I need you to design a collaborative palletizing cell: a robot arm on its own base that stacks cartons at the end of a packing line. It's for small food and packaging plants, where people still lift up to 30 kg by hand all shift. We'd build about 300 a year. It serves two 1,200 × 1,200 mm pallets, one on each side, so the forklift driver comes half as often. Stacks go up to 1,800 mm including the pallet, at six cartons a minute, placed within 5 mm. Cartons are up to 300 mm tall, and the smallest footprint at full weight is 400 × 300 mm.

Floor space is what customers argue about: no more than 900 mm between the two pallets and 1.7 m in length. It has to fit across a 2.4 m lorry bed in one piece, weigh under 500 kg, and lift from the side on 125 mm forks. Drivers shove pallets into place, so whatever stops them must take 1 kN. Sites give us 220 V single phase at 3.3 kW and air at 6 bar, and there's cardboard dust and the odd splash, so IP54. Customers own other grippers: keep the ISO 9409-1 tool face, 80 mm pitch circle, six M8. They also bring their own scanners, light curtains or gates, one for each side, and the line's emergency stop. The arm may only run while both sides are clear, and a carton must never drop when power or air fails.

Aim for a build cost under $30,000. We're a machine builder with a sheet-metal and machining shop. Our press brake takes no die wider than 14 sheet thicknesses, and any tooling we pay for outside has to earn its keep on a few hundred pieces a year.

## Design

**How far the arm must reach**

A pallet pushed against the deck has its far corner 618 mm forward of the base axis and 1,588 mm to the side, so 1,704 mm away. I want the tool's axis to reach even that corner, at the top layer, with a 300 mm carton passing over its neighbours. The cups then stand at 2,100 mm, and the wrist's pitch axis 352 mm higher.

The tool runs 305 mm beside the base axis and 160 mm beyond the pitch axis. That axis must therefore be 1,516 mm out and 1,050 mm above the shoulder, or 1,844 mm from it. Links of 900 and 1,000 mm give 1,900 mm.

The alternative is a shorter arm on a lifting column. It adds a seventh axis, a guide and a moving cable. With the shoulder fixed at 1,402 mm this arm reaches the stack's far top corner, so the cost aim settles it: fixed height, with the arm standing on its own control cabinet.

**The shoulder carries nearly all it can**

The worst case is the arm stretched level. Carton and gripper, 48 kg at 2.06 m, give 970 N m. The arm's own weight adds about 540 N m by estimate, so the shoulder holds about 1,510 N m. The elbow holds about 725 N m, also by estimate.

The shoulder gets a size 58 hollow strain wave reducer with an average torque limit of 1,550 N m, the elbow a size 45 with 810 N m. One size for both would be simpler, but the larger unit is 7.8 kg heavier. At 0.9 m that costs the shoulder 69 N m, and at full stretch it has only 40 to spare. What a shorter reach with a carton wins back is needed for the gripper's catch and the arm's uncertain weight. The base axis shares the shoulder's drive, and the three wrist axes share a size 25 unit with 140 N m.

At 160:1 the shoulder motor needs 1,550 / 160 = 9.7 N m before losses, and gives 13. The elbow needs 5.1 and has 7. The wrist, at 120:1, needs 1.2 and has 1.7. Full torque at the full 120°/s would take 3.2 kW, more than the 2.6 kW at which the controller caps the supply, so only a lightly loaded axis runs that fast.

**One joint, built six times**

Each joint is a T-shaped housing with a drive cartridge put in from the output end: reducer, frameless motor, spring-applied brake. The read heads and the driver board follow from the cap's end. The brakes close without power. The shoulder's 15 N m brake holds 15 × 160 = 2,400 N m, about the reducer's peak of 2,390.

Housings, foot and elbow bend are A356 aluminium, sand cast and then machined. Die casting would need a costly tool for each shape, at 300 pieces a year. The caps are moulded in ABS, and their screw wells, ribs and centring lugs come out of the same tool.

Most links join on a cone at 30° to its axis, with screws square to it, so the joint closes without play. At the shoulder, 24 M8 screws at 12 kN, with a friction of 0.15 and a radius of 115 mm, hold about 5,000 N m against the peak of 2,390. A rubber band covers the heads.

The straight links are drawn 6061 tubes, bonded 50 mm deep on turned plugs and backed by pins. The upper arm is 180 × 5 mm and the forearm 114.3 × 3 mm. The elbow's peak of 1,140 N m puts only 40 MPa in the forearm, and about three times that at the edges of its pin holes, against a yield of about 275. So stiffness matters more than strength. With 58 kg some 250 mm beyond its end, the tube bends about 1.1 mm.

**Keeping it on the floor under 500 kg**

With the arm stretched sideways, 1,510 N m moves the centre of mass of 440 kg (cell and carton) by 0.35 m. The line between the large feet is only about 0.4 m from the base axis, and a hard stop uses up the rest. Ballast would break the mass limit. So each of the four large feet takes two M10 floor anchors, and its stem is captive and can take a pull.

The deck is 8 mm S235 plate with welded skirts. Two 100 × 30 × 3 mm box beams inside the shell carry the pedestal's pitching moment. Together they are nearly fifty times as stiff as the plate alone. The arm stands on a 200 mm box column, and the sheet-metal shell carries none of its load.

**Stopping pallets without widening the base**

A steel angle on each side stops the pallet. It ends 1,055 mm from the middle, so the cell is 2,110 mm wide. A stop for the pallet's full side would not fit the lorry. With 1 kN at its tip, the outer of two M12 bolts sees 1 × 642 / 160 = 4 kN of shear, and the angle about 110 MPa. The pallet sensor is sunk in the angle, so nothing stands proud of its face.

**Holding the carton, for a time even without air**

The gripper has 84 bellows cups with self-closing stems. A 400 × 300 mm carton covers 24 of them: 24 × 42 = 1,008 N against a weight of 294 N. The ejector's suction valve is open without current, and a non-return valve keeps the vacuum for a time without air. The vacuum chambers are extruded, because one die gives the ducts and outer walls at once. That leaves sawing, drilling and tapping.

**Steelwork that our brake can make**

The shell is 2 mm sheet with 20 mm rounded edges. The contact points of such a bend lie 28.3 mm apart, and our die limit on this sheet is 28. The 90° edges are therefore bent in two strokes of a radius punch. The ball corners are pressed separately and welded in. The rest of the steel in deck and shell is laser cut, bent, sawn or turned, so it needs no dedicated tooling.

**Cables inside, air outside**

Power and bus run through the hollow joints, with loose coils to take up the turning. The 10 mm air hose can't follow. The wrist's bore is 14 mm, and the wiring bundle already takes 7.5. So the hose runs in an outside conduit to the forearm's end, then as a coiled hose to the gripper. This costs range: the controller must keep the arm within the conduit's slack.

**Building and servicing it**

Deck and pedestal come first, then the wired backplate, and the shell is lowered over them. The arm is built from the foot outward while the harness is threaded, and the caps close once it is plugged in. Gripper and panels follow. Board, read heads and output encoder come out from the cap's end with screws and one ring nut, without opening the reducer. Four screwed panels open the cabinet.

**Check against the brief**

One change is still open: the model doesn't have the gripper's catch.

- Payload 30 kg: within the limits on paper in steady torque, but not shown until the arm is weighed, because its own weight is an estimate. At full stretch the shoulder would have only 3% in hand. With a 2 kg catch on the gripper, the wrist pitch carries 83 + 2 × 9.81 × 0.16 = 86 of its 140 N m, so a full-weight carton may lie at most 180 mm further out than the gripper's middle. At full stretch the shoulder would cut that to nothing, so the controller keeps a loaded tool's axis within the far corner's 1,704 mm. With the carton centred, the shoulder then holds at most 540 + 50 × 9.81 × (1.516 + 0.16) = 1,362 N m, 12% under its limit. The elbow comes to 725 + 2 × 9.81 × 1.16 = 748 of 810 N m. A carton 180 mm further out adds 30 × 9.81 × 0.18 = 53 N m to each: 1,415 at the shoulder, and 801 at the elbow, which leaves next to nothing for a heavier arm. If the weighing shows one, the carton's offset must be limited further.
- Pallets and 1,800 mm stack: reach met at the outer corner (1,844 of 1,900 mm). The conduit's slack there, and reach and clearance close beside the cabinet, are to be tested.
- Six a minute, and placing within 5 mm: to be tested.
- Floor space: met, with 776 of 900 mm between pallets and 1.5 of 1.7 m of length. Lorry: met, at 2,110 of 2,400 mm.
- Mass: my budget is 360 kg, and the pieces add up to about 410. That is over my budget but under 500. To be weighed.
- Forks: met, with openings at least 250 mm wide for forks of 125. Pallet push: met by calculation, with 110 MPa in the angle against S235's yield of 235.
- Mains: the controller holds the drives' mean under their breaker's 40 × 48 = 1,920 W. Peaks at the full 3 kW, plus losses and the 24 V supply, would pass 3.3 kW for a moment: at 90% efficiency the drives alone would draw 3,000 / 0.9 = 3,330 W. The controller therefore caps the 48 V supply at 2,600 W, since (2,600 + 350) / 0.9 = 3,280 W; this costs some speed under load. The 90% is assumed, so the draw must still be measured, and the cap lowered if it passes 3.3 kW.
- Air at 6 bar: the cell is piped for it, but what pressure is left at the ejector after the long hose isn't shown, and must be worked out from the ejector's air use. Tool face: met in pitch circle, threads, 50 mm pilot bore and outside. The flange is 118 mm wide, because the lip of the wrist's seal runs out to 100 mm on its back. A gripper that centres on the standard's 100 mm would need an adapter there, so the last 8 mm before the face are turned down to 100. That leaves (100 − 80 − 8) / 2 = 6 mm outside the threads. IP54: to be tested, above all at the fan filters.
- Guards: met, with a two-channel socket for each side and one for the line's stop. The arm has no safe limit of force, so it depends on them, and it stands still while a pallet is changed.
- Carton held after a failure: missed, because air leaks in through cardboard and the valve only delays the fall. Before release the gripper must get a tested catch of at most 2 kg that holds the carton from below without power or air, and works from the sides where no neighbour stands yet. Still to be worked out are what closes it, how it reaches under cartons of every size, and how it draws out as a carton is set down. Holding time is to be tested.
- Cost: not costed; quotes must be added up against the $30,000 before release. Fixed height, shared drives, sand castings and laser-cut steel serve it. Whether the castings' patterns, the cap moulds, the chambers' die and the ball corners' press tools earn their keep at 300 cells a year must be worked out from the same quotes.

One open point is the size 58 reducer. At 120°/s its input turns at 3,200 rpm, which the supplier must confirm for grease.

design.py (build123d, millimetres) builds the pieces and their assembly, and ends with product, the parts list, where each made piece names the folder of its shop programs. Its other words: bodies: what moves as one, the first standing still; joins: how the copies of a body hold; joints: a tree, each at 0 in the pose drawn; couples: gears, screws, belts and cables; cables: drawn only; order: each copy with the way it comes from, and how far; show: about six seconds of the product at work; yearly: how many are made in a year; spec: the ratings, loads, sizes and flows of such a product; drives: what moves each axis; tools: tool points with their payload. Part 1 of 4:

FILE: design.py
"""Collaborative palletizing cell: a six-axis arm for 30 kg with a suction gripper, on its control cabinet and deck."""

import contextlib
import functools
import math
from types import SimpleNamespace as Sizes

from build123d import *


# ---------------------------------------------------------------- Sizes

# ISO metric threads
PITCH = {3: 0.5, 4: 0.7, 5: 0.8, 6: 1, 8: 1.25, 10: 1.5, 12: 1.75, 20: 2.5}
CLEAR = {3: 3.4, 4: 4.5, 5: 5.5, 6: 6.6, 8: 9, 10: 11, 12: 13.5}
HEAD = {3: 5.5, 4: 7, 5: 8.5, 6: 10, 8: 13, 10: 16, 12: 18}
KEY = {3: 2.5, 4: 3, 5: 4, 6: 5, 8: 6, 10: 8, 12: 10}
SMALL_KEY = {3: 2, 4: 2.5, 5: 3, 6: 4, 8: 5}  # of button and countersunk heads
COUNTERBORE = {4: 11, 6: 15.5, 8: 20}  # over a countersunk head, with room for the countersink
FLATS = {3: 5.5, 4: 7, 5: 8, 12: 18, 20: 30}
LOCK_NUT = {4: (3.2, 5), 5: (4.7, 6.2), 12: (10.8, 14.4)}  # height of the hexagon, and over the insert
G_EIGHTH, G_QUARTER = (9.73, 0.907), (13.16, 1.337)  # ISO 228 pipe threads: diameter, pitch
PLAY, MILLED_PLAY = 0.04, 0.12  # comes off a pilot; more where it or its bore is milled
BOND = 0.6  # comes off a plug that is bonded into a drawn tube: the scatter of its bore, and the glue line
REAMED, TIGHT = 0.02, -0.02  # a hole over its dowel or bearing: to slide, and to press
DIAMOND = Sizes(play=0.02, land=0.2, angle=60)  # head of a dowel beside a reducer's pilot: so much under size, its lands as a part of the diameter, its flanks' angle
BEARING_FIT = 0.01  # a thin bearing's ring is so much tight, or free
ROTOR_PLAY = 0.03  # comes off the seat of a bonded rotor
SEAL_LAND = Sizes(hrc=55, skin=0.8)  # where a shaft seal's lip runs (DIN 3760): induction hardened so deep, then ground
BAND_STRETCH = 2.4  # a rubber band is made so much under size
EDGE, SEAT_EDGE = 0.5, 0.3  # lead-in chamfers

# Deck
DECK_TOP, DECK_T, DECK_REAR, DECK_FRONT, DECK_HALF = 140, 8, -680, 805, 388
SKIRT_T, SKIRT_H, FORK_H, FORK_SLOPE = 6, 47, 27, 15
FORK_OPENINGS = [(-355, -90), (115, 395)]
CROSS_TUBE = (60, 40, 3)
OUTRIGGER_TUBE_X, CROSS_TUBES_X = -568, (-58, 75, 435)
FORK_RAIL = (80, 20, 3)  # bridges a fork opening, flush with its top
DECK_BEAM = Sizes(section=(30, 100, 3), y=173, rear=-270, long=1020)  # one on each side of the pedestal, for its pitching moment
RAIL = Sizes(face=-582, wide=65, high=55, t=6, top=135, start=396, end=1055, bolt=12, gauge=35, eye=24)  # a pallet lies against its face, and nothing stands before that
OUTRIGGER = Sizes(high=44, long=210, t=6, radius=8, foot_x=-648, hole_z=100, sensor=43, bolts=80)  # sensor and bolts: from its middle
COVER = Sizes(top=150, t=2, low=92, back=1, screws=60)
FRONT_FEET, MIDDLE_FEET = (770, 336), (-8, 362)
BIG_FOOT = Sizes(d=126, pad=10, dish=30, thread=20, boss=40, boss_h=40, stem_top=118, anchor=50, anchor_seat=22, anchor_boss=18)
SMALL_FOOT = Sizes(d=50, pad=7, dish=24, thread=12, boss=28, boss_h=30, stem_top=134, anchor=0)
GROMMET, GROMMETS_AT = Sizes(hole=50, d=62, high=8, bore=36), [(-627, -180), (-627, 180)]
SENSOR_GROMMET, SENSOR_GROMMET_AT = Sizes(hole=16, d=22, high=4, bore=4, apart=6), (-235, 0)  # inside the cabinet
DECK_EARTH = (470, -100)

# Pedestal
MOUNTING_FACE = 1120
COLUMN, COLUMN_WALL = 200, 6
SOLE_PLATE, SOLE_PLATE_T = (340, 300), 20
TOP_PLATE, TOP_PLATE_T, TOP_PLATE_BORE = 340, 20, 140
PEDESTAL_SEAL = Sizes(wide=8, squeeze=2.2, t=8)
GUSSET = Sizes(wide=45, high=220, t=6, land=12)
PEDESTAL_SCREWS = [(x, y) for x in (-152, -120, 120, 152) for y in (-132, 132)]

# Cabinet
CAB_REAR, CAB_FRONT, CAB_HALF, CAB_TOP, CAB_KNEE, SLOPE = -325, 805, 240, 1110, 290, 20.5
CAB_ROUND, SKIN, PANEL_T, PANEL_GAP = 20, 2, 1.5, 2
SIDE_FLANGE, FLANGE_TAPER = 12, 4  # the straight beyond a side frame's bends; its seam is ground flush
REBATE_T, REBATE_LAP, SCREW_INSET = 3, 10, 18
RIVET_NUT = Sizes(hole=9, head=13, head_t=1.5, long=14, thread=6.5, neck=7.2)  # M6; its head is the panel's stop
PANEL_SEAL_T = 2
SIDE_EARTH, END_EARTH, SHELL_EARTH = (450, 910), (-100, 600), (120, 1020)  # flush studs
SOLE_T, SOLE_WIDE = 3, 45
SOLE_SEAL = Sizes(t=3, gap=2, wide=15, spacer=16)
SOLE_SCREWS = [(x, y) for x in (-150, 270, 690) for y in (-205, 205)]
WINDOW_REAR, WINDOW_FRONT, WINDOW_LOW, WINDOW_HIGH, WINDOW_KNEE = -228, 727, 188, 1032, 291
END_WINDOW_HALF, END_WINDOW_LOW, END_WINDOW_HIGH = 198, 173, 847
SIDE_VENT, END_VENT = (313, 902), (0, 298)
VENT_HOLE, VENT_PITCH, VENT_RINGS = 6, 9.5, 6
PLATE_HOLES = [(x, z) for x in (579, 668) for z in (781, 835)]  # for a rating plate; plugs close them
FAN, FAN_T, FAN_PITCH, FAN_BORE, FILTER_T = 120, 25, 105, 116, 5
PANEL_THREAD, PANEL_HOLE = 22, 22.3  # IEC 60947-5-1 mounting hole
SCREEN = Sizes(at=239, wide=398, high=238, bezel=5, border=13, lip=8, deep=45, straps=130, screws=100)
SWITCH_AT, STOP_AT, START_AT = (53, 0), (415, -135), (415, -45)  # down the slope, across it
BUTTONS_AT = [(415, 45), (415, 135), (53, -135), (53, 135)]
LAMPS_AT, VALVE_AT, CONDUIT_AT = [(250, -170), (250, 170)], (195, 100), (-268, -58)
CONDUIT, CONDUIT_THREAD, CONDUIT_LEAN = 40, 50, 55
VALVE = Sizes(base=110, base_wide=34, base_t=10, body=30, high=50, port_z=36, port=22, tubes=42, bore=8, skin_hole=12)
ARM_GLAND_AT = (-272, 0)
REAR_PORTS_Z, MAINS_Y, AIR_Y, SOCKETS_Y = 930, -60, 20, (90, 150)
SAFETY_PORTS_Z, GUARDS_Y, OUTER_STOP_Y = 885, (-180, -140), -100
MAINS_PLUG = Sizes(at=(715, -298), long=48, wide=38, high=24)

# Backplate and what it carries
BACKPLATE = Sizes(t=6, rear=-80, step=190, front=745, neck=430, top=810, flange=50)
BACKPLATE_FEET, BACKPLATE_STAYS = (230, 470, 710), [(x, z) for x in (-50, 50) for z in (480, 760)]
STAY = Sizes(hole=14, d=22, lip=3, squeeze=0.4, sleeve=9, washer=1.5)  # rubber bushes round each stay, so that the plate takes none of the pedestal's moment
UNITS = {  # middle x and z, width, height, depth
    "Controller": (370, 700, 280, 170, 110), "Servo supply": (370, 270, 278, 178, 64), "Control supply": (650, 270, 115, 215, 30),
    "Mains filter": (650, 430, 120, 58, 45), "Braking resistor": (640, 700, 150, 170, 50), "Precharge resistor": (330, 420, 90, 44, 25)}
DIN = Sizes(z=530, start=220, end=720, wide=35, high=7.5, t=1, web=27, screws=(235, 470, 705))  # EN 60715 TH35
DIN_UNITS = {"Safety relay": ((252,), 45, 99, 112), "Precharge relay": ((291,), 18, 85, 75), "Contactor": ((330, 390), 45, 77, 86),
             "Servo breaker": ((435,), 18, 85, 75), "Logic breaker": ((454,), 18, 85, 75), "Brake breaker": ((473,), 18, 85, 75),
             "Terminal row": ((540,), 104, 56, 48), "Control breaker": ((615,), 18, 85, 75), "Mains breaker": ((660,), 36, 85, 75)}
AIR_UNIT = Sizes(z=700, wide=130, high=60, deep=60)

# The arm's axes and its pose
SHOULDER_HEIGHT, UPPER_ARM, FOREARM = 282, 900, 1000
UPPER_ARM_Y, FOREARM_Y = 305, 45
WRIST_OFFSET, WRIST_REACH = 260, 160
BASE_ANGLE, TOOL_ANGLE = -5, 2
SHOULDER_Z = MOUNTING_FACE + SHOULDER_HEIGHT
ELBOW_Z = SHOULDER_Z + UPPER_ARM

CONE = Sizes(angle=30, rim_gap=0.5, tip_gap=1)  # rim and tip stay clear, so that only the cone bears


def coupling(name, cone=CONE.angle, band_start=1.2, dowel=(5, 12), **sizes):
    """The spigot's diameter holds at its shoulder. A screw meets it at so far from there, grip under the head's top; none lies within free degrees of the dowel."""
    return Sizes(name=name, cone=cone, band_start=band_start, dowel=dowel, **sizes)


SHOULDER_RING = coupling("Shoulder", band=258, od=252, spigot=240, bore=204, wide=28, floor=12, screw=8, long=20, count=24, at=8, grip=7, free=22.5)
ELBOW_RING = coupling("Elbow", band=220, od=214, spigot=202, bore=166, wide=28, floor=10, screw=8, long=20, count=16, at=8, grip=7, free=37.5)
ARM_RING = coupling("Upper arm", band=206, band_start=0.5, od=200, spigot=188, bore=154, wide=32, floor=16, screw=8, long=20, count=16, at=8, grip=7, free=11.25)
WRIST_RING = coupling("Wrist", band=121, od=115, spigot=105, bore=76, wide=23, floor=8, screw=6, long=16, count=12, at=7, grip=5, free=37, dowel=(3, 8))
FOREARM_RING = coupling("Forearm", cone=0, band=121, band_start=0.5, od=115, spigot=101, bore=85, wide=32, floor=-19, screw=6, long=16, count=12, at=11, grip=6.5, free=15)  # long, straight and bonded
SHELF = 10  # thickness of the floor in a tube's socket
RUNNING_GAP = 1  # between a housing and its output
ZERO_MARK = Sizes(d=2, deep=1.5, z=9)  # one on the housing and one on the output; they are in line at the joint's zero

# Standard V-rings, stretched onto the reducer's nose: height, width of the body, width free, width fitted and its tolerance.
V_RING_L = Sizes(type="VL", high=6.5, body=6, free=10.5, fitted=8, within=1.5)
V_RING_A = Sizes(type="VA", high=6, body=6.8, free=11, fitted=9, within=1.2)
V_RING_BITE = 0.3  # they are drawn as fitted, so far into seat and face

# From the reducer's input back to the board: one set for J1 to J3, one for the wrist.
ARM_SET = Sizes(name="Arm", can=156, tie_pcd=143, tie=5, stator=130, rim=3, air_d=100, winding=7, slots=24, poles=28,
                input_d=90, input_h=7, input_pcd=80, input_screw=4, input_long=14, input_bore=52, hub_t=8, seal=110,
                shaft_bore=48, shoulder=70, rotor_seat=66, clamp_t=4, bearing=(60, 78, 10), brake_seat=58, flat=2, ring_seat=55,
                brake=128, brake_h=22, brake_pcd=116, brake_screw=5, brake_long=30, disc=100, brake_watts=24, lead_r=56, lead_d=4.2, lead_hole=5, lead_pitch=8.5,
                tube=45, tube_bore=35, tube_seat=42, tube_thread=42, nut=50, tube_bearing=(40, 50, 6), motor_ring=96, ring_h=11, output_ring=68, output_h=4.5,
                carrier=159, carrier_h=40.5, carrier_long=20, grip=28, pad=(36, 32), post=4, stud=12, reducer_dowel=(6, 20), output_dowel=(8, 20), stator_key=(4, 14),
                power_d=4.2, bus_d=6.5, bundle=11, plus_lead=-5.5, mouth_z=6, loop_z=10, way=93, guide=31, grams=(100, 1100, 95, 25))
WRIST_SET = Sizes(name="Wrist", can=88, tie_pcd=80, tie=3, stator=70, rim=2, air_d=51, winding=5, slots=18, poles=20,
                  input_d=50, input_h=5, input_pcd=43, input_screw=3, input_long=10, input_bore=29, hub_t=6, seal=72,
                  shaft_bore=25, shoulder=37, rotor_seat=34, clamp_t=3, bearing=(30, 42, 7), brake_seat=29, flat=1.1, ring_seat=27.5,
                  brake=70, brake_h=16, brake_pcd=62, brake_screw=3, brake_long=25, disc=50, brake_watts=8, lead_r=29.5, lead_d=1.8, lead_hole=2.7, lead_pitch=6.2,
                  tube=22, tube_bore=14, tube_seat=20, tube_thread=20, nut=26, tube_bearing=(17, 23, 4), motor_ring=54, ring_h=9.5, output_ring=38, output_h=3.5,
                  carrier=92, carrier_h=33, carrier_long=16, grip=12, pad=(20, 24), post=3, stud=10, reducer_dowel=(4, 10), output_dowel=(4, 10), stator_key=(3, 10),
                  power_d=2.8, bus_d=4.5, bundle=7.5, plus_lead=2.5, mouth_z=3, loop_z=7, way=51, guide=12, grams=(26, 260, 24, 4))
AIR_GAP, PILOT_H, BOARD_T, SPACER, PAD_SQUEEZE, READER = 0.6, 3, 1.6, 2.5, 0.5, Sizes(wide=8, long=22, high=5, screws=15, gap=0.5)
SHIM = Sizes(t=1, wide=12, gauge_angle=45)  # under each read head; picked in steps of 0.1 up to 1.9, by the track's depth as measured through a gauge hole
CARRIER = Sizes(lip=3, floor=2, relief=0.5, angles=(103, 227, 350), clip_z=18, clip_screw_z=32)
P_CLIP = Sizes(z=32, wide=8, t=1.2, angle=16)  # on the wrist's carrier; its screw stands beside the bundle
KEYWAY = Sizes(play=0.2, deep=1.5)  # along a stator's back
RING_NUT = Sizes(high=4.5, pitch=1, slot=2.5, slot_deep=1.5)
BOARD_HOLE, LEAD_HOLE, SLEEVE_WALL = {3: 3.2, 4: 4.3}, 9, 0.4  # a signal plug passes a lead hole
BUS_PEG = Sizes(d=3, behind=4.6)
TIE_ANGLES = (24, 90, 150, 210, 270, 330)  # uneven, as the carrier's screws are: each piece goes on one way only
POST_START, MOTOR_LEADS, BRAKE_LEAD, MOTOR_READER, OUTPUT_READER = 60, 120, 240, 270, 180  # angles from the branch

# The motor's plug stands on top of the board. Its leads leave the carrier by a notch, at out_z behind the end shield, and loop round the board's edge.
ARM_SET.motor_plug = Sizes(wide=7.6, long=26, socket_h=7, head_h=8, notch=(24, 18), out_z=15, loop_r=90, amps=80)
WRIST_SET.motor_plug = Sizes(wide=4.8, long=18, socket_h=6, head_h=5, notch=(15, 8.5), out_z=7, loop_r=52, amps=20)
MOTOR_PLUG = Sizes(wall=0.8, floor=1.5, play=0.1, key=1.5, tail=6, latch=4, latch_t=0.8, catch=0.6)
SLIP_RING = Sizes(d=8, long=18, out=3)  # takes the tool's lead through J6

# The other plugs, seen on a board's parts. One that lies has the middle of its mouth and the way it opens
ARM_SET.plugs = Sizes(power_tube=(-29, 24.5, 320), bus_tube=(29, 8, 195), power_branch=(52, -16, 20), bus_branch=(58, 14, 345), outlet=(15, 21.5, 235),
                      leads=((-18, 58), (0, 56), (-36, -10)))
WRIST_SET.plugs = Sizes(power_tube=(16, 13.5, 220), bus_tube=(-10, 14, 305), power_branch=(25, -9, 20), bus_branch=(35, 8, 345), tool=(-28, 22), sounder=(-29, -4),
                        leads=((-8, 37), (3, 33), (-29, 6)))


def drive(name, rear, **sizes):
    """A drive's sizes and its levels along the axis: 0 is the output face, the cap lies toward -z."""
    d = Sizes(name=name, rear=rear, **sizes)
    d.seat = -d.out_z
    d.back = d.seat - d.depth
    d.hub = d.back - rear.input_h - rear.hub_t
    d.stack_top = d.hub - 3 - rear.winding
    d.stack_end = d.stack_top - d.stack
    d.can_end = d.stack_end - rear.winding - 1
    d.shield_end = d.can_end - rear.bearing[2] - 3
    d.plate = d.shield_end - rear.carrier_h
    d.track = d.plate + SHIM.t + READER.high + READER.gap
    d.shaft_end = d.track + rear.output_h + 1
    d.tube_end = d.plate - rear.tube_bearing[2]
    d.carrier_end = d.tube_end - CARRIER.floor
    d.board = d.carrier_end - SPACER
    return d


# Hollow strain wave units, frameless motors, and brakes that slip at their reducer's peak torque
SHOULDER = drive("Shoulder", ARM_SET, size=58, ratio=160, od=240, flange=20, pcd=220, screw=8, long=35, count=12, body=196, depth=56, out_z=40, ledge=20,
                 out_d=170, out_pcd=140, out_screw=10, out_long=25, out_count=12, pilot=90, stack=56, tie_long=110, motor_nm=13, amps=80,
                 rated=1550, peak=2390, speed=120, grams=(10200, 3600, 800), motor_grams=(2250, 170, 1900), brake=("Arm", 15), nose=190, v_ring=V_RING_L, ring=SHOULDER_RING)
ELBOW = drive("Elbow", ARM_SET, size=45, ratio=160, od=195, flange=16, pcd=180, screw=6, long=30, count=12, body=160, depth=44, out_z=32, ledge=17,
              out_d=134, out_pcd=100, out_screw=8, out_long=20, out_count=12, pilot=74, stack=30, tie_long=85, motor_nm=7, amps=40,
              rated=810, peak=1140, speed=120, grams=(4500, 1650, 650), motor_grams=(1200, 170, 1080), brake=("Elbow", 7), nose=150, v_ring=V_RING_L, ring=ELBOW_RING)
WRIST = drive("Wrist", WRIST_SET, size=25, ratio=120, od=110, flange=9, pcd=101, screw=4, long=16, count=8, body=90, depth=27.5, out_z=21, ledge=10,
              out_d=76, out_pcd=62, out_screw=5, out_long=16, out_count=8, pilot=42, stack=25, tie_long=65, motor_nm=1.7, amps=15,
              rated=140, peak=215, speed=200, grams=(860, 300, 160), motor_grams=(335, 25, 225), brake=("Wrist", 1.8), nose=85, v_ring=V_RING_A, ring=WRIST_RING)

# Caps: radius, height over the middle of the slanted rim, edge radius, wall, depth of a screw's well, wall of the housing, depth of the ribs
CAP_SLANT, GASKET_T, GASKET_GAP = 15, 4, 2.8
SHOULDER_CAP = Sizes(name="Shoulder", r=128, rise=52, round=15, wall=3, well=4, rim=6, rib=9, drive=SHOULDER)
ELBOW_CAP = Sizes(name="Elbow", r=110, rise=39, round=9, wall=3, well=4, rim=6, rib=7, drive=ELBOW)
WRIST_CAP = Sizes(name="Wrist", r=61, rise=33, round=11, wall=2.5, well=3, rim=4, rib=6, drive=WRIST)
CAP_RIB = Sizes(count=12, t=1.2, lug=5, play=1.2, draft=0.6)  # their lugs centre the cap in its housing
SOUNDER = Sizes(d=42, high=72, ring=40, ring_h=8)


def housing(name, cap, post, **sizes):
    """A T-shaped housing: its branch, of radius neck, leaves along +x at branch behind the output face and ends at reach; its dowel lies at the angle clock."""
    h = Sizes(name=name, cap=cap, drive=cap.drive, r=cap.r, wall=cap.rim, post=post, **sizes)
    h.top = h.drive.board - BOARD_T - post - cap.wall - cap.well
    h.rim = h.top + cap.rise + GASKET_GAP
    return h


BASE_HOUSING = housing("Base", SHOULDER_CAP, 40, branch=150, neck=124, reach=155, blend=18, ring=SHOULDER_RING, clock=-90)
SHOULDER_HOUSING = housing("Shoulder", SHOULDER_CAP, 15, branch=122, neck=118, reach=158, blend=18, ring=None)
ELBOW_HOUSING = housing("Elbow", ELBOW_CAP, 15, branch=108, neck=102, reach=120, blend=9, ring=ARM_RING, clock=0)
PITCH_HOUSING = housing("Wrist pitch", WRIST_CAP, 65, branch=141, neck=58, reach=72, blend=9, ring=WRIST_RING, clock=0)
TURN_HOUSING = housing("Wrist turn", WRIST_CAP, 15, branch=64, neck=58, reach=WRIST_OFFSET - PITCH_HOUSING.branch - WRIST_RING.wide, blend=9, ring=WRIST_RING, clock=-90)
ROLL_HOUSING = housing("Wrist roll", WRIST_CAP, 65, branch=64, neck=58, reach=WRIST_REACH - TURN_HOUSING.branch - WRIST_RING.wide, blend=9, ring=WRIST_RING, clock=0)
RATING_PLATE = Sizes(wide=87, high=27, t=0.5, z=-52)

# Foot, tubes, elbow and tool flange
FOOT = Sizes(d=320, rim=14, flare=92, high=SHOULDER_HEIGHT - BASE_HOUSING.branch, inside=119, web=22, pcd=288, screw=12, dowel=10, dowel_deep=13, slot=13, pocket=44, pocket_r=12, pocket_in=131, seat=11, spot=22)
BASE_PLUG = Sizes(z=58, face=130, spot=36, thread=25, pitch=1.5, d=28, long=65, inside=20)
ARM_TUBE, FOREARM_TUBE, TUBE_LAP = (180, 5), (114.3, 3), 50
# Four pins at each end back the bond up. Each is pressed to the floor of a blind hole in the plug, and potted in a wider hole of the tube; painted over
TUBE_PINS, TUBE_PIN = {ARM_TUBE: (8, 10), FOREARM_TUBE: (6, 8)}, Sizes(z=24, sunk=0.2, potting=1.5, wall=8, land=7)
ROOT = Sizes(d=236, t=20, pilot=190, pilot_h=5, pcd=212, screw=8, count=12, land=24)
COLLAR_H = 16  # below the upper arm's band
HORN_BEND = 124  # the elbow's radius, from its output flange round to the forearm
HORN_CLOCKS = (180, 0)  # angles of its two dowels
HORN_OUTSIDE, HORN_INSIDE = (108, 105, 97, 86, 74, 64, 59), (83, 92, 90, 80, 68, 55, 42.5)  # radii at even steps
TOOL = Sizes(d=118, high=36, rim=100, rim_h=8, pcd=80, screw=8, pilot=50, recess=26, dowel=8, socket_z=20, start=7.5)  # ISO 9409-1-80-6-M8

# Gripper
CHAMBER = Sizes(wide=198, high=45, long=858, gap=4, drop=158, cap=8, ports=(-385, -325), port_y=-79)
DUCT = Sizes(wall=2.1, floor=2.2, roof=2.1, high=13.5, riser=72, corner=11, cup_strip=4.5, screw_strip=8, gasket=3, spacer=2, spacer_d=7)
CUP = Sizes(d=40, high=44, rows=3, count=14, along=63, across=66)
MOUNT = Sizes(disc=100, disc_t=10, post=50, post_wall=3, gusset=115, gusset_t=4, gusset_land=6, gusset_top=20, long=340, wide=360, t=5, rail=25, rail_wide=12, screws=(-150, -90, 90, 150))
GUSSET_ANGLES = (30, 150, 210, 330)  # midway between the flange's screws, so that no weld comes near a head
EJECTOR = Sizes(x=-50, y=-130, long=170, body=36, high=88, screws=50)
TIE_WIDE, TIE_T = 9, 1.5
CONDUIT_END = Sizes(d=43, back=15, front=20, nose=20, tip=40)  # about its tie
HOSE_D, COIL = 10, Sizes(d=62, turns=8, start=(-955, 70, 2188), end=(-1040, 131, 2188))  # 1.5 m of hose, which lets the wrist turn

# ---------------------------------------------------------------- Features that many pieces share

UP, DOWN = (Align.CENTER, Align.CENTER, Align.MIN), (Align.CENTER, Align.CENTER, Align.MAX)
FLIP = Rot(180, 0, 0)
HOLES = []  # the hole table of what has been built


def sin(angle):
    return math.sin(math.radians(angle))


def cos(angle):
    return math.cos(math.radians(angle))


def tan(angle):
    return math.tan(math.radians(angle))


def polar(r, angle):
    return r * cos(angle), r * sin(angle)


def section(points):
    """A half section for turning, from corners (radius, z) or (radius, z, chamfer)."""
    corners = []
    for before, here, after in zip(points[-1:] + points, points, points[1:] + points[:1]):
        at = Vector(here[0], 0, here[1])
        if len(here) > 2 and here[2]:
            corners += [at + (Vector(p[0], 0, p[1]) - at).normalized() * here[2] for p in (before, after)]
        else:
            corners.append(at)
    return Face(Wire.make_polygon(corners))


def sleeve(od, bore, z0, z1, edge=0):
    """The half section of a plain ring."""
    inner = edge if bore else 0
    return section([(bore / 2, z0, inner), (od / 2, z0, edge), (od / 2, z1, edge), (bore / 2, z1, inner)])


def bolt_circle(pcd, count, z=0, start=0, flip=False):
    """Places on a bolt circle; their z points out of the work."""
    return [Rot(0, 0, start + 360 * k / count) * Pos(pcd / 2, 0, z) * (FLIP if flip else Pos()) for k in range(count)]


def radial(d, count, z):
    """Places round a diameter, half a step off the x axis; their z points outward."""
    return [on_side(d, 360 * (k + 0.5) / count, z) for k in range(count)]


def on_circle(pcd, angles, z):
    """Places at these angles, which look toward -z."""
    return [bolt_circle(pcd, 1, z, angle, flip=True)[0] for angle in angles]


def on_side(d, angle, z):
    return Rot(0, 0, angle) * Pos(d / 2, 0, z) * Rot(0, 90, 0)


def drilled(places, d, depth, kind="plain", **sizes):
    HOLES.extend(Sizes(place=place, d=d, depth=depth, kind=kind, **sizes) for place in places)
    with Locations(*places):
        Cylinder(d / 2, depth, align=DOWN, mode=Mode.SUBTRACT)


def blind(places, d, depth):
    drilled(places, d, depth, "blind")


def counterbored(places, d, depth):
    drilled(places, d, depth, "flat")


def reamed(places, pin, depth, over=REAMED):
    drilled(places, pin + over, depth, "reamed")
    with Locations(*places):  # the pilot drill runs on
        Cylinder((pin - 0.2) / 2, depth + 0.5, align=DOWN, mode=Mode.SUBTRACT)


def threaded(places, size, thick, pitch=None):
    """Threads that go through."""
    drilled(places, size, thick, "threaded", pitch=pitch or PITCH[size])


def tapped(places, size, depth, pitch=None):
    """Blind threads; the tap drill runs on for two pitches."""
    pitch = pitch or PITCH[size]
    drilled(places, size, depth, "tapped", pitch=pitch)
    with Locations(*places):
        Cylinder(tap_drill(size, pitch) / 2, depth + 2 * pitch, align=DOWN, mode=Mode.SUBTRACT)


def tap_drill(size, pitch):
    return round(size - pitch + 0.01, 1)


def countersunk(places, size, depth, sunk=0):
    """Holes for ISO 10642 screws. The places lie on top of the heads, which may be sunk in a counterbore."""
    mouth, hole, bore = 1.12 * size, CLEAR[size] / 2, COUNTERBORE[size] / 2
    rim = (bore - mouth) / tan(59)  # a counterbore ends in its drill's point
    top = [(0, sunk + 1), (bore, sunk + 1), (bore, rim), (mouth, 0)] if sunk else [(0, 1), (mouth + 1, 1)]
    HOLES.extend(Sizes(place=place, d=2 * hole, depth=depth, kind="countersunk", mouth=2 * mouth, bore=2 * bore, sunk=sunk, rim=rim) for place in places)
    cutter = Solid.revolve(section([*top, (hole, hole - mouth), (hole, -depth), (0, -depth)]), 360, Axis.Z)
    with Locations(*places):
        add(cutter, rotation=(0, 0, 45), mode=Mode.SUBTRACT)


def drill_points(places, d, depth):
    with Locations(*[place * Pos(0, 0, -depth) for place in places]):
        Cone(0, d / 2, d / 2 / tan(59), align=DOWN, mode=Mode.SUBTRACT)


def cut_off(plane):
    """Takes away what lies on the side to which the plane looks."""
    with Locations(plane):
        Box(1500, 1500, 700, align=UP, mode=Mode.SUBTRACT)


def at_points(points, z=0):
    return [Pos(x, y, z) for x, y in points]


def both_sides(x, y):
    return [(x, -y), (x, y)]


def square(x, y, wide, high):
    return [(x + i * wide / 2, y + k * high / 2) for i in (-1, 1) for k in (-1, 1)]


def thread(place, size, length, male=False, pitch=None):
    """A bought piece's thread, from the place inward."""
    return {"male": male, "d": size, "pitch": pitch or PITCH[size], "from": list(place.position), "to": list((place * Pos(0, 0, -length)).position)}


# ---------------------------------------------------------------- The arm's castings


def branch_plane(h, x=0):
    return Plane((x, 0, -h.branch), x_dir=(0, 1, 0), z_dir=(1, 0, 0))


def rim_plane(z):
    """The slanted joint between housing and cap; it looks toward the cap."""
    return Plane((0, 0, z), x_dir=(0, 1, 0), z_dir=(-sin(CAP_SLANT), 0, -cos(CAP_SLANT)))


def spigot_length(ring):
    return ring.wide - ring.floor - CONE.tip_gap


def seat_radius(ring, back):
    """Of a coupling's seat, so far from the spigot's shoulder."""
    return ring.spigot / 2 - back * tan(ring.cone)


def spigot_corners(ring):
    """From its shoulder to its tip; a straight spigot has play for its glue."""
    play, long = 0 if ring.cone else MILLED_PLAY / 2, spigot_length(ring)
    return [(ring.spigot / 2 - play, 0), (seat_radius(ring, long) - play, long, 0 if ring.cone else EDGE)]


def coupling_screws(ring):
    """Places on the seat, in the skirt's frame. The gap at the dowel lies over a housing's branch, where no driver reaches."""
    pitch = (360 - 2 * ring.free) / (ring.count - 1)
    return [on_side(2 * seat_radius(ring, ring.at), ring.free + k * pitch, ring.wide - ring.at) * Rot(0, ring.cone, 0) for k in range(ring.count)]


def ring_dowel(ring, z):
    return Pos((seat_radius(ring, spigot_length(ring)) + ring.bore / 2) / 2, 0, z)


def spigot_holes(end, ring, clock):
    skirt_place = end * Rot(0, 0, clock) * Pos(0, 0, ring.wide) * FLIP
    wall = (seat_radius(ring, ring.at) - ring.bore / 2) / cos(ring.cone) + ring.screw / 2 * tan(ring.cone)
    threaded([skirt_place * p for p in coupling_screws(ring)], ring.screw, round(wall + 0.3, 1))
    blind([end * Rot(0, 0, clock) * ring_dowel(ring, spigot_length(ring))], ring.dowel[0] + 0.1, ring.dowel[1] / 2 + 1)


def dowel_seat(place, pin):
    """Half of the dowel is pressed in."""
    reamed([place], pin[0], pin[1] / 2, TIGHT)


def reducer_dowel(d, z):
    return Pos(-d.pcd / 2, 0, z)


def output_dowel(d):
    return bolt_circle(d.out_pcd, 1, start=180 / d.out_count)[0]


def zero_mark(place):
    blind([place], ZERO_MARK.d, ZERO_MARK.deep)


@functools.cache
def tee(r, neck, blend):
    """Barrel and branch with their blend, longer than any housing."""
    with BuildPart() as body:
        Cylinder(r, 8 * r, rotation=(0, 0, 180))
        with Locations(Plane.YZ):
            Cylinder(neck, 2 * r, align=UP)
        fillet([e for e in body.edges() if e.geom_type not in (GeomType.LINE, GeomType.CIRCLE)], blend)
    return body.part


def housing_room(h, stock=0):
    """The cored room of a housing, round the ledge that carries the reducer; stock is left where it is bored. A wall shuts the reducer's pocket off from the branch."""
    d, inner, far = h.drive, h.r - h.wall, 3 * h.r
    mouth, left = (h.ring.bore / 2, 0) if h.ring else (ROOT.pilot / 2, stock)
    neck = h.neck - h.wall
    land = h.reach - (h.wall if h.ring else ROOT.land)
    under, shelf = d.seat - d.ledge, d.pcd / 2 + d.screw / 2 + 1
    with BuildPart() as room:
        with Locations((0, 0, -h.r)):
            Cylinder(inner, 2 * far, rotation=(0, 0, 180))
        way = section([(0, 0), (neck, 0), (neck, land - (neck - mouth) * 0.6), (mouth - left, land + 0.6 * left), (mouth - left, far), (0, far)])
        revolve(branch_plane(h) * way, Axis((0, 0, -h.branch), (1, 0, 0)))
        ledge = [(d.body / 2 - stock, d.seat + 2), (inner, d.seat + 2), (inner, far), (h.r, far), (h.r, under - (h.r - shelf)), (shelf, under), (d.body / 2 - stock, under)]
        revolve(Rot(0, 0, 180) * section(ledge), Axis.Z, mode=Mode.SUBTRACT)
    return room.part


def make_housing(h):
    d = h.drive
    with BuildPart() as case:
        with Locations((0, 0, -h.branch)):
            add(tee(h.r, h.neck, h.blend))
        cut_off(Plane.XY)
        cut_off(rim_plane(h.rim))
        cut_off(branch_plane(h, h.reach))
        if h.ring:
            revolve(branch_plane(h, h.reach) * section([(0, 0), *spigot_corners(h.ring), (0, spigot_length(h.ring))]), Axis((0, 0, -h.branch), (1, 0, 0)))
        add(housing_room(h), mode=Mode.SUBTRACT)
        seat = [(0, d.seat + 3), (d.od / 2 + 0.5, d.seat + 3), (d.od / 2 + 0.5, d.seat), (d.body / 2 + EDGE, d.seat), (d.body / 2 - 1, d.seat - 1 - EDGE), (0, d.seat - 1 - EDGE)]
        revolve(section(seat), Axis.Z, mode=Mode.SUBTRACT)
        threaded(bolt_circle(d.pcd, d.count, d.seat, 180 / d.count), d.screw, d.ledge)
        dowel_seat(reducer_dowel(d, d.seat), d.rear.reducer_dowel)
        zero_mark(on_side(2 * h.r, 180, -ZERO_MARK.z))
        end = branch_plane(h, h.reach).location
        if h.ring:
            spigot_holes(end, h.ring, h.clock)
        else:
            tapped([end * p for p in bolt_circle(ROOT.pcd, ROOT.count, start=15)], ROOT.screw, 16)
    return case.part


def foot_outside(stock=0):
    """The foot's half section: a rim, a hollow flare and a barrel as wide as the base housing, all with draft."""
    r, top = BASE_HOUSING.r, FOOT.high
    rim, waist = Vector(FOOT.d / 2 - 0.3, 0, FOOT.rim), Vector(r + 0.8, 0, FOOT.flare)
    flare = Edge.make_three_point_arc(rim, (rim + waist) / 2 + Vector(-4, 0, -2), waist)
    crown = [(r - stock / 50, 0, top + stock), (FOOT.inside / 2, 0, top + stock), (FOOT.inside / 2 - 4, 0, top + stock + PILOT_H), (0, 0, top + stock + PILOT_H)] if stock else [(r, 0, top), (0, 0, top)]
    rest = Wire.make_polygon([waist, *crown, (0, 0, -stock), (FOOT.d / 2 + stock / 50, 0, -stock), rim], close=False)
    return Face(Wire([flare, *rest.edges()]))


def foot_room():
    under = FOOT.high - FOOT.web - 2
    return section([(0, -10), (FOOT.inside + 1, -10), (FOOT.inside - 4, under - 8), (FOOT.inside - 12, under), (0, under)])


def foot_pockets():
    """Cast pockets for the screws' heads."""
    outline = Pos(FOOT.pocket_in + FOOT.pocket, 0, FOOT.rim - 1) * RectangleRounded(2 * FOOT.pocket, FOOT.pocket, FOOT.pocket_r)
    pocket = Solid.extrude_taper(outline.face(), (0, 0, FOOT.flare - FOOT.rim), -1.2)
    return [Rot(0, 0, 30 + 60 * k) * pocket for k in range(6)]


def foot_crown():
    """Corners of the crown's turned rim, from the reducer's face outward; z = 0 lies on that face."""
    d, r = SHOULDER, BASE_HOUSING.r
    return [(d.out_d / 2, 0), (d.out_d / 2, -RUNNING_GAP), (r - EDGE, -RUNNING_GAP), (r + 1, -RUNNING_GAP - EDGE - 1)]


def base_socket():
    return on_side(2 * BASE_PLUG.face, 180, BASE_PLUG.z)


def make_foot():
    d, top, pockets = SHOULDER, FOOT.high, foot_pockets()
    output = Pos(0, 0, top) * Rot(0, 0, 90) * FLIP
    with BuildPart() as foot:
        revolve(foot_outside(), Axis.Z)
        revolve(foot_room(), Axis.Z, mode=Mode.SUBTRACT)
        add(pockets, mode=Mode.SUBTRACT)
        revolve(sleeve(d.out_d, 0, 0, top - FOOT.web), Axis.Z, mode=Mode.SUBTRACT)  # seat of the reducer's screws
        revolve(Pos(0, 0, top) * section([*foot_crown(), (BASE_HOUSING.r + 1, 0)]), Axis.Z, mode=Mode.SUBTRACT)
        revolve(section([(0, top), ((d.pilot - PLAY) / 2, top), ((d.pilot - PLAY) / 2, top + PILOT_H, EDGE), (0, top + PILOT_H)]), Axis.Z)
        revolve(Pos(0, 0, top) * FLIP * tube_seat(d, FOOT.web), Axis.Z, mode=Mode.SUBTRACT)
        counterbored(bolt_circle(FOOT.pcd, 6, FOOT.rim, 30), FOOT.spot, FOOT.rim - FOOT.seat)
        drilled(bolt_circle(FOOT.pcd, 6, FOOT.rim, 30), CLEAR[FOOT.screw], FOOT.rim)
        reamed(bolt_circle(FOOT.pcd, 1, start=180, flip=True), FOOT.dowel, FOOT.dowel_deep)  # one dowel locates the foot
        with BuildSketch():  # the other lies in a slot, and only clocks it
            with Locations((FOOT.pcd / 2, 0)):
                SlotOverall(FOOT.slot, FOOT.dowel + PLAY)
        extrude(amount=FOOT.dowel_deep, mode=Mode.SUBTRACT)
        drilled(bolt_circle(d.out_pcd, d.out_count, top), CLEAR[d.out_screw], FOOT.web)
        dowel_seat(output * output_dowel(d) * FLIP, d.rear.output_dowel)
        zero_mark(output * on_side(2 * BASE_HOUSING.r + 0.4, 180, ZERO_MARK.z))
        counterbored([base_socket() * Pos(0, 0, BASE_PLUG.inside)], BASE_PLUG.spot, BASE_PLUG.inside)
        threaded([base_socket()], BASE_PLUG.thread, BASE_PLUG.inside, BASE_PLUG.pitch)
    return foot.part


def horn_planes():
    """Sections round the elbow's bend, from the output flange (looking along -y) to the forearm (along -x)."""
    steps = len(HORN_OUTSIDE) - 1
    return [Plane((-HORN_BEND + HORN_BEND * cos(a), -HORN_BEND * sin(a), 0), x_dir=(0, 0, 1), z_dir=(-sin(a), -cos(a), 0)) for a in (90 * k / steps for k in range(steps + 1))]


def horn(radii):
    return Solid.make_loft([Wire.make_circle(r, Plane(plane.origin, x_dir=plane.y_dir, z_dir=plane.z_dir)) for r, plane in zip(radii, horn_planes())])


def horn_ends():
    first, *_, last = horn_planes()
    return [(first.location * FLIP, ELBOW_RING), (last.location, FOREARM_RING)]


def make_elbow():
    with BuildPart() as elbow:
        add(horn(HORN_OUTSIDE))
        add(horn(HORN_INSIDE), mode=Mode.SUBTRACT)
        for (end, ring), clock in zip(horn_ends(), HORN_CLOCKS):
            spigot = [(ring.bore / 2, 0), *spigot_corners(ring), (ring.bore / 2, spigot_length(ring))]
            revolve(end * section(spigot), Plane(end).location.z_axis)
            spigot_holes(end, ring, clock)
    return elbow.part


# ---------------------------------------------------------------- Tubes, flanges, bands and caps


def skirt(ring):
    """Corners of a coupling's skirt, from its outside round to its floor."""
    gap = CONE.rim_gap if ring.cone else 0
    return [(ring.od / 2, ring.wide - gap, EDGE), (seat_radius(ring, gap), ring.wide - gap, EDGE), (seat_radius(ring, ring.wide - ring.floor), ring.floor)]


def skirt_holes(ring):
    sunk = math.ceil(COUNTERBORE[ring.screw] * tan(ring.cone))
    countersunk([p * Pos(0, 0, ring.grip) for p in coupling_screws(ring)], ring.screw, ring.grip + 0.3, sunk)
    dowel_seat(ring_dowel(ring, ring.floor), ring.dowel)


def tube_seat(d, thick):
    """The bore in which a wire tube is bonded, up to its shoulder."""
    r, edge = d.rear.tube_seat / 2, SEAT_EDGE
    return section([(0, -PILOT_H), (r + edge, -PILOT_H), (r, edge - PILOT_H), (r, thick - edge), (r + edge, thick), (0, thick)])


def output_side(d, od):
    """Corners of the side that lies on a reducer's output: pilot, face, and beyond the running gap the face for the V-ring's lip."""
    return [(0, -PILOT_H), ((d.pilot - PLAY) / 2, -PILOT_H, EDGE), ((d.pilot - PLAY) / 2, 0), (d.out_d / 2, 0), (d.out_d / 2, RUNNING_GAP), (od / 2, RUNNING_GAP, EDGE)]


def make_v_ring(d):
    """On the reducer's nose, against its shoulder; its lip runs on the back of the output flange."""
    v, back, tip = d.v_ring, RUNNING_GAP - d.v_ring.fitted, RUNNING_GAP + V_RING_BITE
    bore, outer, hinge = d.nose / 2 - V_RING_BITE, d.nose / 2 + v.high, back + v.body
    with BuildPart() as seal:
        revolve(section([(bore, back), (outer, back), (outer, hinge - 2), (bore + 1.5, hinge - 1), (outer + 1.5, tip - 1), (outer + 1, tip), (bore, hinge)]), Axis.Z)
    return seal.part


def make_output_flange(d):
    with BuildPart() as flange:
        revolve(section([*output_side(d, d.ring.od), *skirt(d.ring), (0, d.ring.floor)]), Axis.Z)
        revolve(tube_seat(d, d.ring.floor), Axis.Z, mode=Mode.SUBTRACT)
        drilled(bolt_circle(d.out_pcd, d.out_count, d.ring.floor), CLEAR[d.out_screw], d.ring.floor)
        reamed([output_dowel(d) * FLIP], d.rear.output_dowel[0], d.ring.floor, TIGHT)
        skirt_holes(d.ring)
        zero_mark(on_side(d.ring.od, 180, ZERO_MARK.z))
    return flange.part


def make_tool_flange():
    d, floor = WRIST, TOOL.high - TOOL.recess
    rim, shoulder = (TOOL.rim - PLAY) / 2, TOOL.high - TOOL.rim_h  # some grippers centre on the rim
    with BuildPart() as flange:
        revolve(section([*output_side(d, TOOL.d), (TOOL.d / 2, shoulder, 1), (rim, shoulder), (rim, TOOL.high, 1), (TOOL.pilot / 2, TOOL.high, EDGE), (TOOL.pilot / 2, floor), (0, floor)]), Axis.Z)
        revolve(tube_seat(d, floor), Axis.Z, mode=Mode.SUBTRACT)
        screws = bolt_circle(d.out_pcd, d.out_count, TOOL.high)
        drilled(screws, CLEAR[d.out_screw], TOOL.high)
        counterbored(screws, HEAD[d.out_screw] + 0.7, TOOL.high - d.ring.floor)
        tapped(tool_screws(), TOOL.screw, 15)
        reamed([tool_dowel()], TOOL.dowel, 9, TIGHT)
        dowel_seat(output_dowel(d) * FLIP, d.rear.output_dowel)
        zero_mark(on_side(TOOL.d, 180, ZERO_MARK.z))
        threaded([tool_socket()], 8, (TOOL.d - TOOL.pilot) / 2 + 0.4, pitch=1)  # M8 socket for the gripper's lead
    return flange.part


def tool_screws():
    return bolt_circle(TOOL.pcd, 6, TOOL.high, TOOL.start)


def tool_dowel():
    return bolt_circle(TOOL.pcd, 1, TOOL.high, TOOL.start + 90)[0]


def tool_socket():
    return on_side(TOOL.d, TOOL.start - 30, TOOL.socket_z)


def plug_radius(tube):
    return tube[0] / 2 - tube[1] - BOND / 2


def tube_plug(tube, shoulder, way):
    """Corners of the plug on which an arm tube is bonded: from its shoulder round its tip, and back to the thicker wall that holds the pins."""
    outer, tip, land = plug_radius(tube), shoulder + way * TUBE_LAP, shoulder + way * (TUBE_PIN.z + TUBE_PIN.land)
    return [(outer, shoulder), (outer, tip, 1), (outer - 4, tip, EDGE), (outer - 4, land), (outer - TUBE_PIN.wall, land)]


def plug_pin_holes(tube, z):
    """Blind; a pin's end comes to rest in the drill's point."""
    (d, long), places = TUBE_PINS[tube], radial(2 * plug_radius(tube), 4, z)
    deep = round(long + TUBE_PIN.sunk - tube[1] - BOND / 2 - 0.1 * d, 1)
    reamed(places, d, deep, TIGHT)
    drill_points(places, d - 0.2, deep + 0.5)


def make_arm_root():
    plug, pilot = tube_plug(ARM_TUBE, ROOT.t, 1), (ROOT.pilot - MILLED_PLAY) / 2
    with BuildPart() as root:
        revolve(section([(plug[-1][0], -ROOT.pilot_h, EDGE), (pilot, -ROOT.pilot_h, EDGE), (pilot, 0), (ROOT.d / 2, 0, 1), (ROOT.d / 2, ROOT.t, 3), *plug]), Axis.Z)
        screws = bolt_circle(ROOT.pcd, ROOT.count, ROOT.t, 15)
        drilled(screws, CLEAR[ROOT.screw], ROOT.t)
        counterbored(screws, HEAD[ROOT.screw] + 1, ROOT.screw + 0.5)
        plug_pin_holes(ARM_TUBE, ROOT.t + TUBE_PIN.z)
    return root.part


def make_tube_socket(ring, tube, collar):
    """A tube's end: a plug, and a skirt for the next spigot; the collar flares from the tube to the band."""
    plug = tube_plug(tube, -collar, -1)[::-1]
    flare = [(tube[0] / 2 + 1, -collar), (ring.band / 2, -collar / 2), (ring.band / 2, 0, EDGE), (ring.od / 2, 0)] if collar else [(ring.od / 2, 0)]
    floor = [(ring.bore / 2 - 1, ring.floor, EDGE), (ring.bore / 2 - 1, ring.floor - SHELF), (plug[0][0], ring.floor - SHELF)]
    with BuildPart() as socket:
        revolve(section([*plug, *flare, *skirt(ring), *floor]), Axis.Z)
        skirt_holes(ring)
        plug_pin_holes(tube, -collar - TUBE_PIN.z)
    return socket.part


def make_arm_tube(tube, length):
    od, wall = tube
    with BuildPart() as arm:
        revolve(sleeve(od, od - 2 * wall, 0, length), Axis.Z)
        for z in (TUBE_PIN.z, length - TUBE_PIN.z):
            drilled(radial(od, 4, z), TUBE_PINS[tube][0] + TUBE_PIN.potting, wall + 0.5)
    return arm.part

def make_tube(od, wall, length):
    with BuildPart() as tube:
        revolve(sleeve(od, od - 2 * wall, 0, length), Axis.Z)
    return tube.part


def make_band(ring):
    with BuildPart() as band:
        revolve(sleeve(ring.band, ring.od - BAND_STRETCH, ring.band_start, ring.wide), Axis.Z)
    return band.part


def make_rating_plate():
    """Lies round the base housing, opposite its branch."""
    p, r = RATING_PLATE, BASE_HOUSING.r
    angle = math.degrees(p.wide / r)
    with BuildPart() as plate:
        revolve(Rot(0, 0, 180 - angle / 2) * sleeve(2 * (r + p.t), 2 * r, p.z - p.high / 2, p.z + p.high / 2), Axis.Z, angle)
    return plate.part


def cap_crown(cap, inset=0):
    """The cap's outside, or its inside, with 1 degree of draft; the top lies on z = 0 and the rim toward +z."""
    deep = cap.rise + cap.r * tan(CAP_SLANT)
    with BuildPart() as crown:
        with Locations((0, 0, inset)):
            Cone(cap.r - inset - (deep - inset) * tan(1), cap.r - inset + 10 * tan(1), deep + 10 - inset, align=UP)
        fillet(crown.edges().group_by(Axis.Z)[0], cap.round - inset)
    return crown.part


def cap_wells(cap, inset=0):
    """The wells for the cap's screws, or the bosses that they make inside."""
    rear = cap.drive.rear
    floor = HEAD[rear.post] / 2 + 1.5 + inset
    well = Solid.make_cone(floor + (cap.well + inset + 1) * tan(5), floor, cap.well + inset + 1, Plane.XY.offset(-1))
    return [place * well for place in bolt_circle(rear.tie_pcd, 3, start=POST_START)]


def cap_holes(cap, sounder=False):
    rear = cap.drive.rear
    holes = [place * Solid.make_cylinder(CLEAR[rear.post] / 2, cap.wall, Plane.XY.offset(cap.well)) for place in bolt_circle(rear.tie_pcd, 3, start=POST_START)]
    return holes + [Solid.make_cylinder(PANEL_HOLE / 2, cap.wall)] * sounder


def cap_rib(cap, angle):
    """A web from the top to the rim, and its lug, which enters the housing."""
    rib, outer = CAP_RIB, cap.r - cap.rim - CAP_RIB.play
    inner, rim = outer - cap.rib, cap.rise - outer * cos(angle) * tan(CAP_SLANT)
    tip = rim + GASKET_GAP + rib.lug

    def level(z, end):
        grow = (tip - z) * tan(rib.draft)
        return Wire.make_polygon([(x, side * (rib.t / 2 + grow), z) for x, side in ((inner - grow, -1), (end, -1), (end, 1), (inner - grow, 1))])

    web = Solid.make_loft([level(0, cap.r + 2), level(rim - 3, cap.r + 2)])
    lug = Solid.make_loft([level(rim - 3, outer + 0.5), level(tip, outer - 0.5)])
    return Rot(0, 0, angle) * (web + lug)


def sounder_ribs(cap):
    """A ring round the sounder's nut, and spokes to the ribs."""
    r, foot, top, lean = SOUNDER.ring / 2, CAP_RIB.t + 0.3, cap.wall + SOUNDER.ring_h, 0.15
    ring = Solid.revolve(section([(r, 0), (r + foot + lean, 0), (r + foot, top), (r + lean, top)]), 360, Axis.Z)
    spoke = Plane.YZ.offset(r + 1) * Face(Wire.make_polygon([(-foot / 2, 0), (foot / 2, 0), (foot / 2 - lean, top - 1), (lean - foot / 2, top - 1)]))
    return [ring, *(Rot(0, 0, angle) * Solid.extrude(spoke, (cap.r - cap.rim - cap.rib - r, 0, 0)) for angle in rib_angles())]


def rib_angles():
    return [360 * (k + 0.5) / CAP_RIB.count for k in range(CAP_RIB.count)]


def cap_inside(cap, sounder=False):
    """What stands in the cap's hollow: bosses and ribs."""
    return [*cap_wells(cap, cap.wall), *(cap_rib(cap, angle) for angle in rib_angles()), *(sounder_ribs(cap) if sounder else [])]


def make_cap(cap, sounder=False):
    outside, room = cap_crown(cap), cap_crown(cap, cap.wall)
    inside = [outside & shape for shape in cap_inside(cap, sounder)]
    with BuildPart() as shell:
        add(outside)
        add(room, mode=Mode.SUBTRACT)
        cut_off(-rim_plane(cap.rise))
        add(inside)
        add([*cap_wells(cap), *cap_holes(cap, sounder)], mode=Mode.SUBTRACT)
    return shell.part


def make_cap_gasket(cap):
    with BuildPart() as gasket:
        with BuildSketch():
            for r, mode in ((cap.r - 0.5, Mode.ADD), (cap.r - cap.rim - 0.5, Mode.SUBTRACT)):
                Ellipse(r, r / cos(CAP_SLANT), mode=mode)
        extrude(amount=GASKET_T)
    return gasket.part


# ---------------------------------------------------------------- The drives


def tie_places(rear, z):
    return on_circle(rear.tie_pcd, TIE_ANGLES, z)


def carrier_places(rear, z):
    return on_circle(rear.tie_pcd, CARRIER.angles, z)


def post_places(rear, z):
    return bolt_circle(rear.tie_pcd, 3, z, POST_START, flip=True)


def brake_places(rear, z):
    return bolt_circle(rear.brake_pcd, 3, z, POST_START, flip=True)


def phase_points(rear):
    return [tuple((Rot(0, 0, MOTOR_LEADS) * Pos(rear.lead_r, k * rear.lead_pitch)).position)[:2] for k in (-1, 0, 1)]


def sleeve_hole(rear):
    return round(rear.lead_d + 2 * SLEEVE_WALL + 0.2, 1)


def brake_lead_point(rear):
    return polar(rear.brake_pcd / 2, BRAKE_LEAD)


def reader_places(rear, z):
    """The read heads over the motor's ring and over the output's."""
    return [Rot(0, 0, angle) * Pos(ring / 2 - 1, 0, z) for angle, ring in ((MOTOR_READER, rear.motor_ring - 4), (OUTPUT_READER, rear.output_ring))]


def lead_points(rear):
    """Where the leads of the brake and the two read heads pass the carrier and the board."""
    return [brake_lead_point(rear), *(tuple(place.position)[:2] for place in reader_places(rear, 0))]


def reader_screws():
    return [Pos(0, y, 0) * FLIP for y in (-READER.screws / 2, READER.screws / 2)]


def make_reducer_housing(d):
    rear = d.rear
    with BuildPart() as case:
        body, shaft, shoulder = (d.body - MILLED_PLAY) / 2, rear.input_bore / 2 + 4.5, RUNNING_GAP - d.v_ring.fitted
        revolve(section([(d.out_d / 2 + 0.5, -1), (d.nose / 2, -1, 0.8), (d.nose / 2, shoulder), (body, shoulder),
                         (body, d.seat + d.flange), (d.od / 2, d.seat + d.flange, EDGE), (d.od / 2, d.seat), (body, d.seat),
                         (body, d.back, 0.8), ((rear.seal - PLAY) / 2, d.back), ((rear.seal - PLAY) / 2, d.back - PILOT_H, EDGE), (rear.input_d / 2 + 1, d.back - PILOT_H),
                         (rear.input_d / 2 + 1, d.back), (shaft, d.back), (shaft, d.seat + 2), (d.out_d / 2 + 0.5, d.seat + 2)]), Axis.Z)
        drilled(bolt_circle(d.pcd, d.count, d.seat + d.flange, 180 / d.count), CLEAR[d.screw], d.flange)
        drilled([reducer_dowel(d, d.seat + d.flange)], rear.reducer_dowel[0] + REAMED, d.flange)
        drilled(tie_places(rear, d.back), rear.tie, 3 * rear.tie)
    return case.part


def make_reducer_output(d):
    shaft = d.rear.input_bore / 2 + 4.5
    with BuildPart() as output:
        revolve(section([(shaft, d.seat + 2.3), (d.out_d / 2, d.seat + 2.3), (d.out_d / 2, 0, EDGE), (d.pilot / 2, 0, EDGE), (d.pilot / 2, -PILOT_H - 1), (shaft, -PILOT_H - 1)]), Axis.Z)
        drilled(bolt_circle(d.out_pcd, d.out_count), d.out_screw, d.out_long - d.ring.floor + 3)
        drilled([output_dowel(d)], d.rear.output_dowel[0] + REAMED, d.rear.output_dowel[1] / 2 + 1)
    return output.part


def make_reducer_input(d):
    rear, end = d.rear, d.back - d.rear.input_h
    with BuildPart() as shaft:
        revolve(section([(rear.input_bore / 2, -PILOT_H - 2), (rear.input_bore / 2 + 4, -PILOT_H - 2), (rear.input_bore / 2 + 4, d.back - 0.4), (rear.input_d / 2, d.back - 0.4),
                         (rear.input_d / 2, end), (rear.input_bore / 2, end, EDGE)]), Axis.Z)
        drilled(bolt_circle(rear.input_pcd, 6, end, flip=True), rear.input_screw, rear.input_h - 0.4)
    return shaft.part


def make_rotor_shaft(d):
    rear, face = d.rear, d.back - d.rear.input_h
    bore, pilot, seat, journal = rear.shaft_bore / 2, (rear.input_bore - PLAY) / 2, (rear.rotor_seat - ROTOR_PLAY) / 2, (rear.bearing[0] + BEARING_FIT) / 2
    journal_end, ring_start = d.can_end - rear.bearing[2] - 1, d.track + rear.ring_h
    with BuildPart() as shaft:
        revolve(section([(bore, face + PILOT_H, 0.3), (pilot, face + PILOT_H, 0.3), (pilot, face), (rear.input_d / 2, face, 0.3), (rear.input_d / 2, d.hub, 1), (rear.shoulder / 2, d.hub),
                         (rear.shoulder / 2, d.stack_top + 2), (seat, d.stack_top + 2), (seat, d.can_end, 0.3), (journal, d.can_end), (journal, journal_end + 1),
                         ((rear.brake_seat - PLAY) / 2, journal_end), ((rear.brake_seat - PLAY) / 2, ring_start, 0.3), ((rear.ring_seat - PLAY) / 2, ring_start),
                         ((rear.ring_seat - PLAY) / 2, d.shaft_end, 0.3), (bore, d.shaft_end, 0.3)]), Axis.Z)
        drilled(bolt_circle(rear.input_pcd, 6, face), CLEAR[rear.input_screw], rear.hub_t)
        with Locations((rear.brake_seat / 2 - rear.flat, 0, d.shield_end)):  # flat for the brake's hub and the encoder ring's screw
            Box(5, rear.brake_seat, rear.carrier_h, align=(Align.MIN, Align.CENTER, Align.MAX), mode=Mode.SUBTRACT)
    return shaft.part


def stator_key(d):
    """A dowel through the motor housing's wall runs in the stator's keyway, and clocks the motor's leads."""
    return on_side(d.rear.can, 0, d.stack_top - d.stack / 2)


def make_motor_housing(d):
    rear = d.rear
    web, room, seat = rear.input_d / 2 + 2, rear.stator / 2 - rear.rim + 1, (rear.stator + 0.05) / 2
    with BuildPart() as can:
        revolve(section([(rear.seal / 2, d.back, EDGE), (rear.can / 2, d.back, EDGE), (rear.can / 2, d.can_end, EDGE), (seat, d.can_end, EDGE), (seat, d.stack_top),
                         (room, d.stack_top), (room, d.hub - 2), (web, d.hub - 2), (web, d.hub), (rear.seal / 2, d.hub)]), Axis.Z)
        drilled(tie_places(rear, d.can_end), CLEAR[rear.tie], d.back - d.can_end)
        reamed([stator_key(d)], rear.stator_key[0], (rear.can - rear.stator) / 2 + 0.5, TIGHT)
    return can.part


def make_end_shield(rear):
    """Carries the rear bearing and the brake; its rim backs up the stator. z = 0 lies on the motor housing."""
    seat, wide = rear.bearing[1] + REAMED, rear.bearing[2]
    thick, rim, room = wide + 3, rear.winding + 0.9, rear.stator / 2 - rear.rim + 0.5
    with BuildPart() as shield:
        revolve(section([(seat / 2, 0, EDGE), (room, 0), (room, rim), (rear.stator / 2, rim, 0.3), (rear.stator / 2, 0), (rear.can / 2, 0, EDGE), (rear.can / 2, -thick, EDGE),
                         (seat / 2 - 2.5, -thick, 0.3), (seat / 2 - 2.5, -wide - 1), (seat / 2, -wide - 1)]), Axis.Z)
        drilled(tie_places(rear, -thick), CLEAR[rear.tie], thick)
        threaded(carrier_places(rear, -thick), rear.post, thick)
        threaded(brake_places(rear, -thick), rear.brake_screw, thick)
        drilled(at_points(phase_points(rear)), sleeve_hole(rear), thick)
    return shield.part


def make_clamp_ring(rear):
    with BuildPart() as ring:
        revolve(sleeve(rear.rotor_seat + 10, rear.rotor_seat + REAMED, -rear.clamp_t, 0, 0.3), Axis.Z)
    return ring.part


def carrier_bore(rear):
    """Corners of the carrier's inside, from its lip to the relief behind the bearing; z = 0 lies on the end shield."""
    bore, od, wide = rear.tube_bearing
    lip, room, seat, floor = (rear.can + MILLED_PLAY) / 2, rear.brake / 2 + 1, (od + REAMED) / 2, -rear.carrier_h - wide
    return [(lip + EDGE, CARRIER.lip), (lip, CARRIER.lip - EDGE), (lip, 0), (room, 0), (room, -rear.carrier_h), (seat + 0.3, -rear.carrier_h), (seat, -rear.carrier_h - 0.3),
            (seat, floor), ((bore + od) / 4 + 0.5, floor)]


def carrier_floor(rear):
    return rear.tube_bearing[2] + CARRIER.floor


def clip_screw(rear):
    return on_side(rear.carrier, 0, -CARRIER.clip_screw_z) if rear is ARM_SET else on_side(rear.carrier, P_CLIP.angle, -P_CLIP.z)


def gauge_points(rear):
    """A depth gauge reaches the tracks of both encoder rings through the carrier's floor."""
    return [polar(ring / 2 - 3, SHIM.gauge_angle) for ring in (rear.motor_ring, rear.output_ring)]


def make_encoder_carrier(rear):
    """A cup over the brake, centred on the end shield. It holds the wire tube's bearing and both read heads, and takes the board's heat to the motor housing."""
    inside, end, grip = carrier_bore(rear), -rear.carrier_h - carrier_floor(rear), rear.carrier_long / 2
    relief, floor = inside[-1][0], inside[-1][1] - CARRIER.relief
    with BuildPart() as carrier:
        revolve(section([*inside, (relief, floor), (rear.grip / 2, floor), (rear.grip / 2, end), (rear.carrier / 2, end, EDGE), (rear.carrier / 2, CARRIER.lip)]), Axis.Z)
        blind([p * FLIP for p in tie_places(rear, 0)], HEAD[rear.tie] + 0.7, rear.tie + 1)
        counterbored(carrier_places(rear, end), HEAD[rear.post] + 0.7, -end - grip)
        drilled([p * FLIP for p in carrier_places(rear, 0)], CLEAR[rear.post], grip)
        tapped(post_places(rear, end), rear.post, rear.stud - 2)
        for points, d in ((gauge_points(rear), CLEAR[3]), (lead_points(rear), LEAD_HOLE)):
            drilled([p * FLIP for p in at_points(points, end)], d, carrier_floor(rear))
        drilled([reader * p for reader in reader_places(rear, end) for p in reader_screws()], CLEAR[3], carrier_floor(rear))
        tapped([clip_screw(rear)], rear.post, 2 * rear.post)
        wide, deep = rear.motor_plug.notch
        with Locations(Rot(0, 0, MOTOR_LEADS) * Pos(rear.lead_r, 0, -deep)):  # open toward the end shield, so that the carrier goes on over the motor's leads
            Box(rear.carrier / 2, wide, deep + CARRIER.lip, align=(Align.MIN, Align.CENTER, Align.MIN), mode=Mode.SUBTRACT)
    return carrier.part


def tube_thread_end(d):
    return d.track + 1


def wire_tube_outside(d):
    """Corners of a wire tube's outside. At the rear: journal, thread, and the seat and shoulder of the output's encoder ring. In front: the flange's seat."""
    rear, shoulder = d.rear, d.track + d.rear.output_h
    journal, ring, seat, tube = (rear.tube_bearing[0] - BEARING_FIT) / 2, rear.tube_thread / 2, (rear.tube_seat - PLAY) / 2, rear.tube / 2
    rear_end = [(journal - 0.3, d.tube_end), (journal, d.tube_end + 0.3), (journal, d.plate), (ring, d.plate + ring - journal), (ring, shoulder), (tube, shoulder)]
    return rear_end, [(seat - EDGE, d.ring.floor), (seat, d.ring.floor - EDGE), (seat, -PILOT_H), (tube, -PILOT_H)]


def make_wire_tube(d):
    rear_end, front_end = wire_tube_outside(d)
    with BuildPart() as tube:
        revolve(section([(d.rear.tube_bore / 2, d.tube_end), *rear_end, *front_end[::-1], (d.rear.tube_bore / 2, d.ring.floor)]), Axis.Z)
    return tube.part


def make_ring_nut(rear):
    """Clamps the output's encoder ring, which lies on z = 0; the slot takes a blade."""
    with BuildPart() as nut:
        revolve(section([(rear.tube_thread / 2, -RING_NUT.high), (rear.nut / 2, -RING_NUT.high, 0.3), (rear.nut / 2, 0, 0.3), (rear.tube_thread / 2, 0)]), Axis.Z)
        with Locations((0, 0, -RING_NUT.high)):
            Box(rear.nut + 2, RING_NUT.slot, RING_NUT.slot_deep, align=UP, mode=Mode.SUBTRACT)
    return nut.part


def board_bore(rear):
    return rear.grip + 5
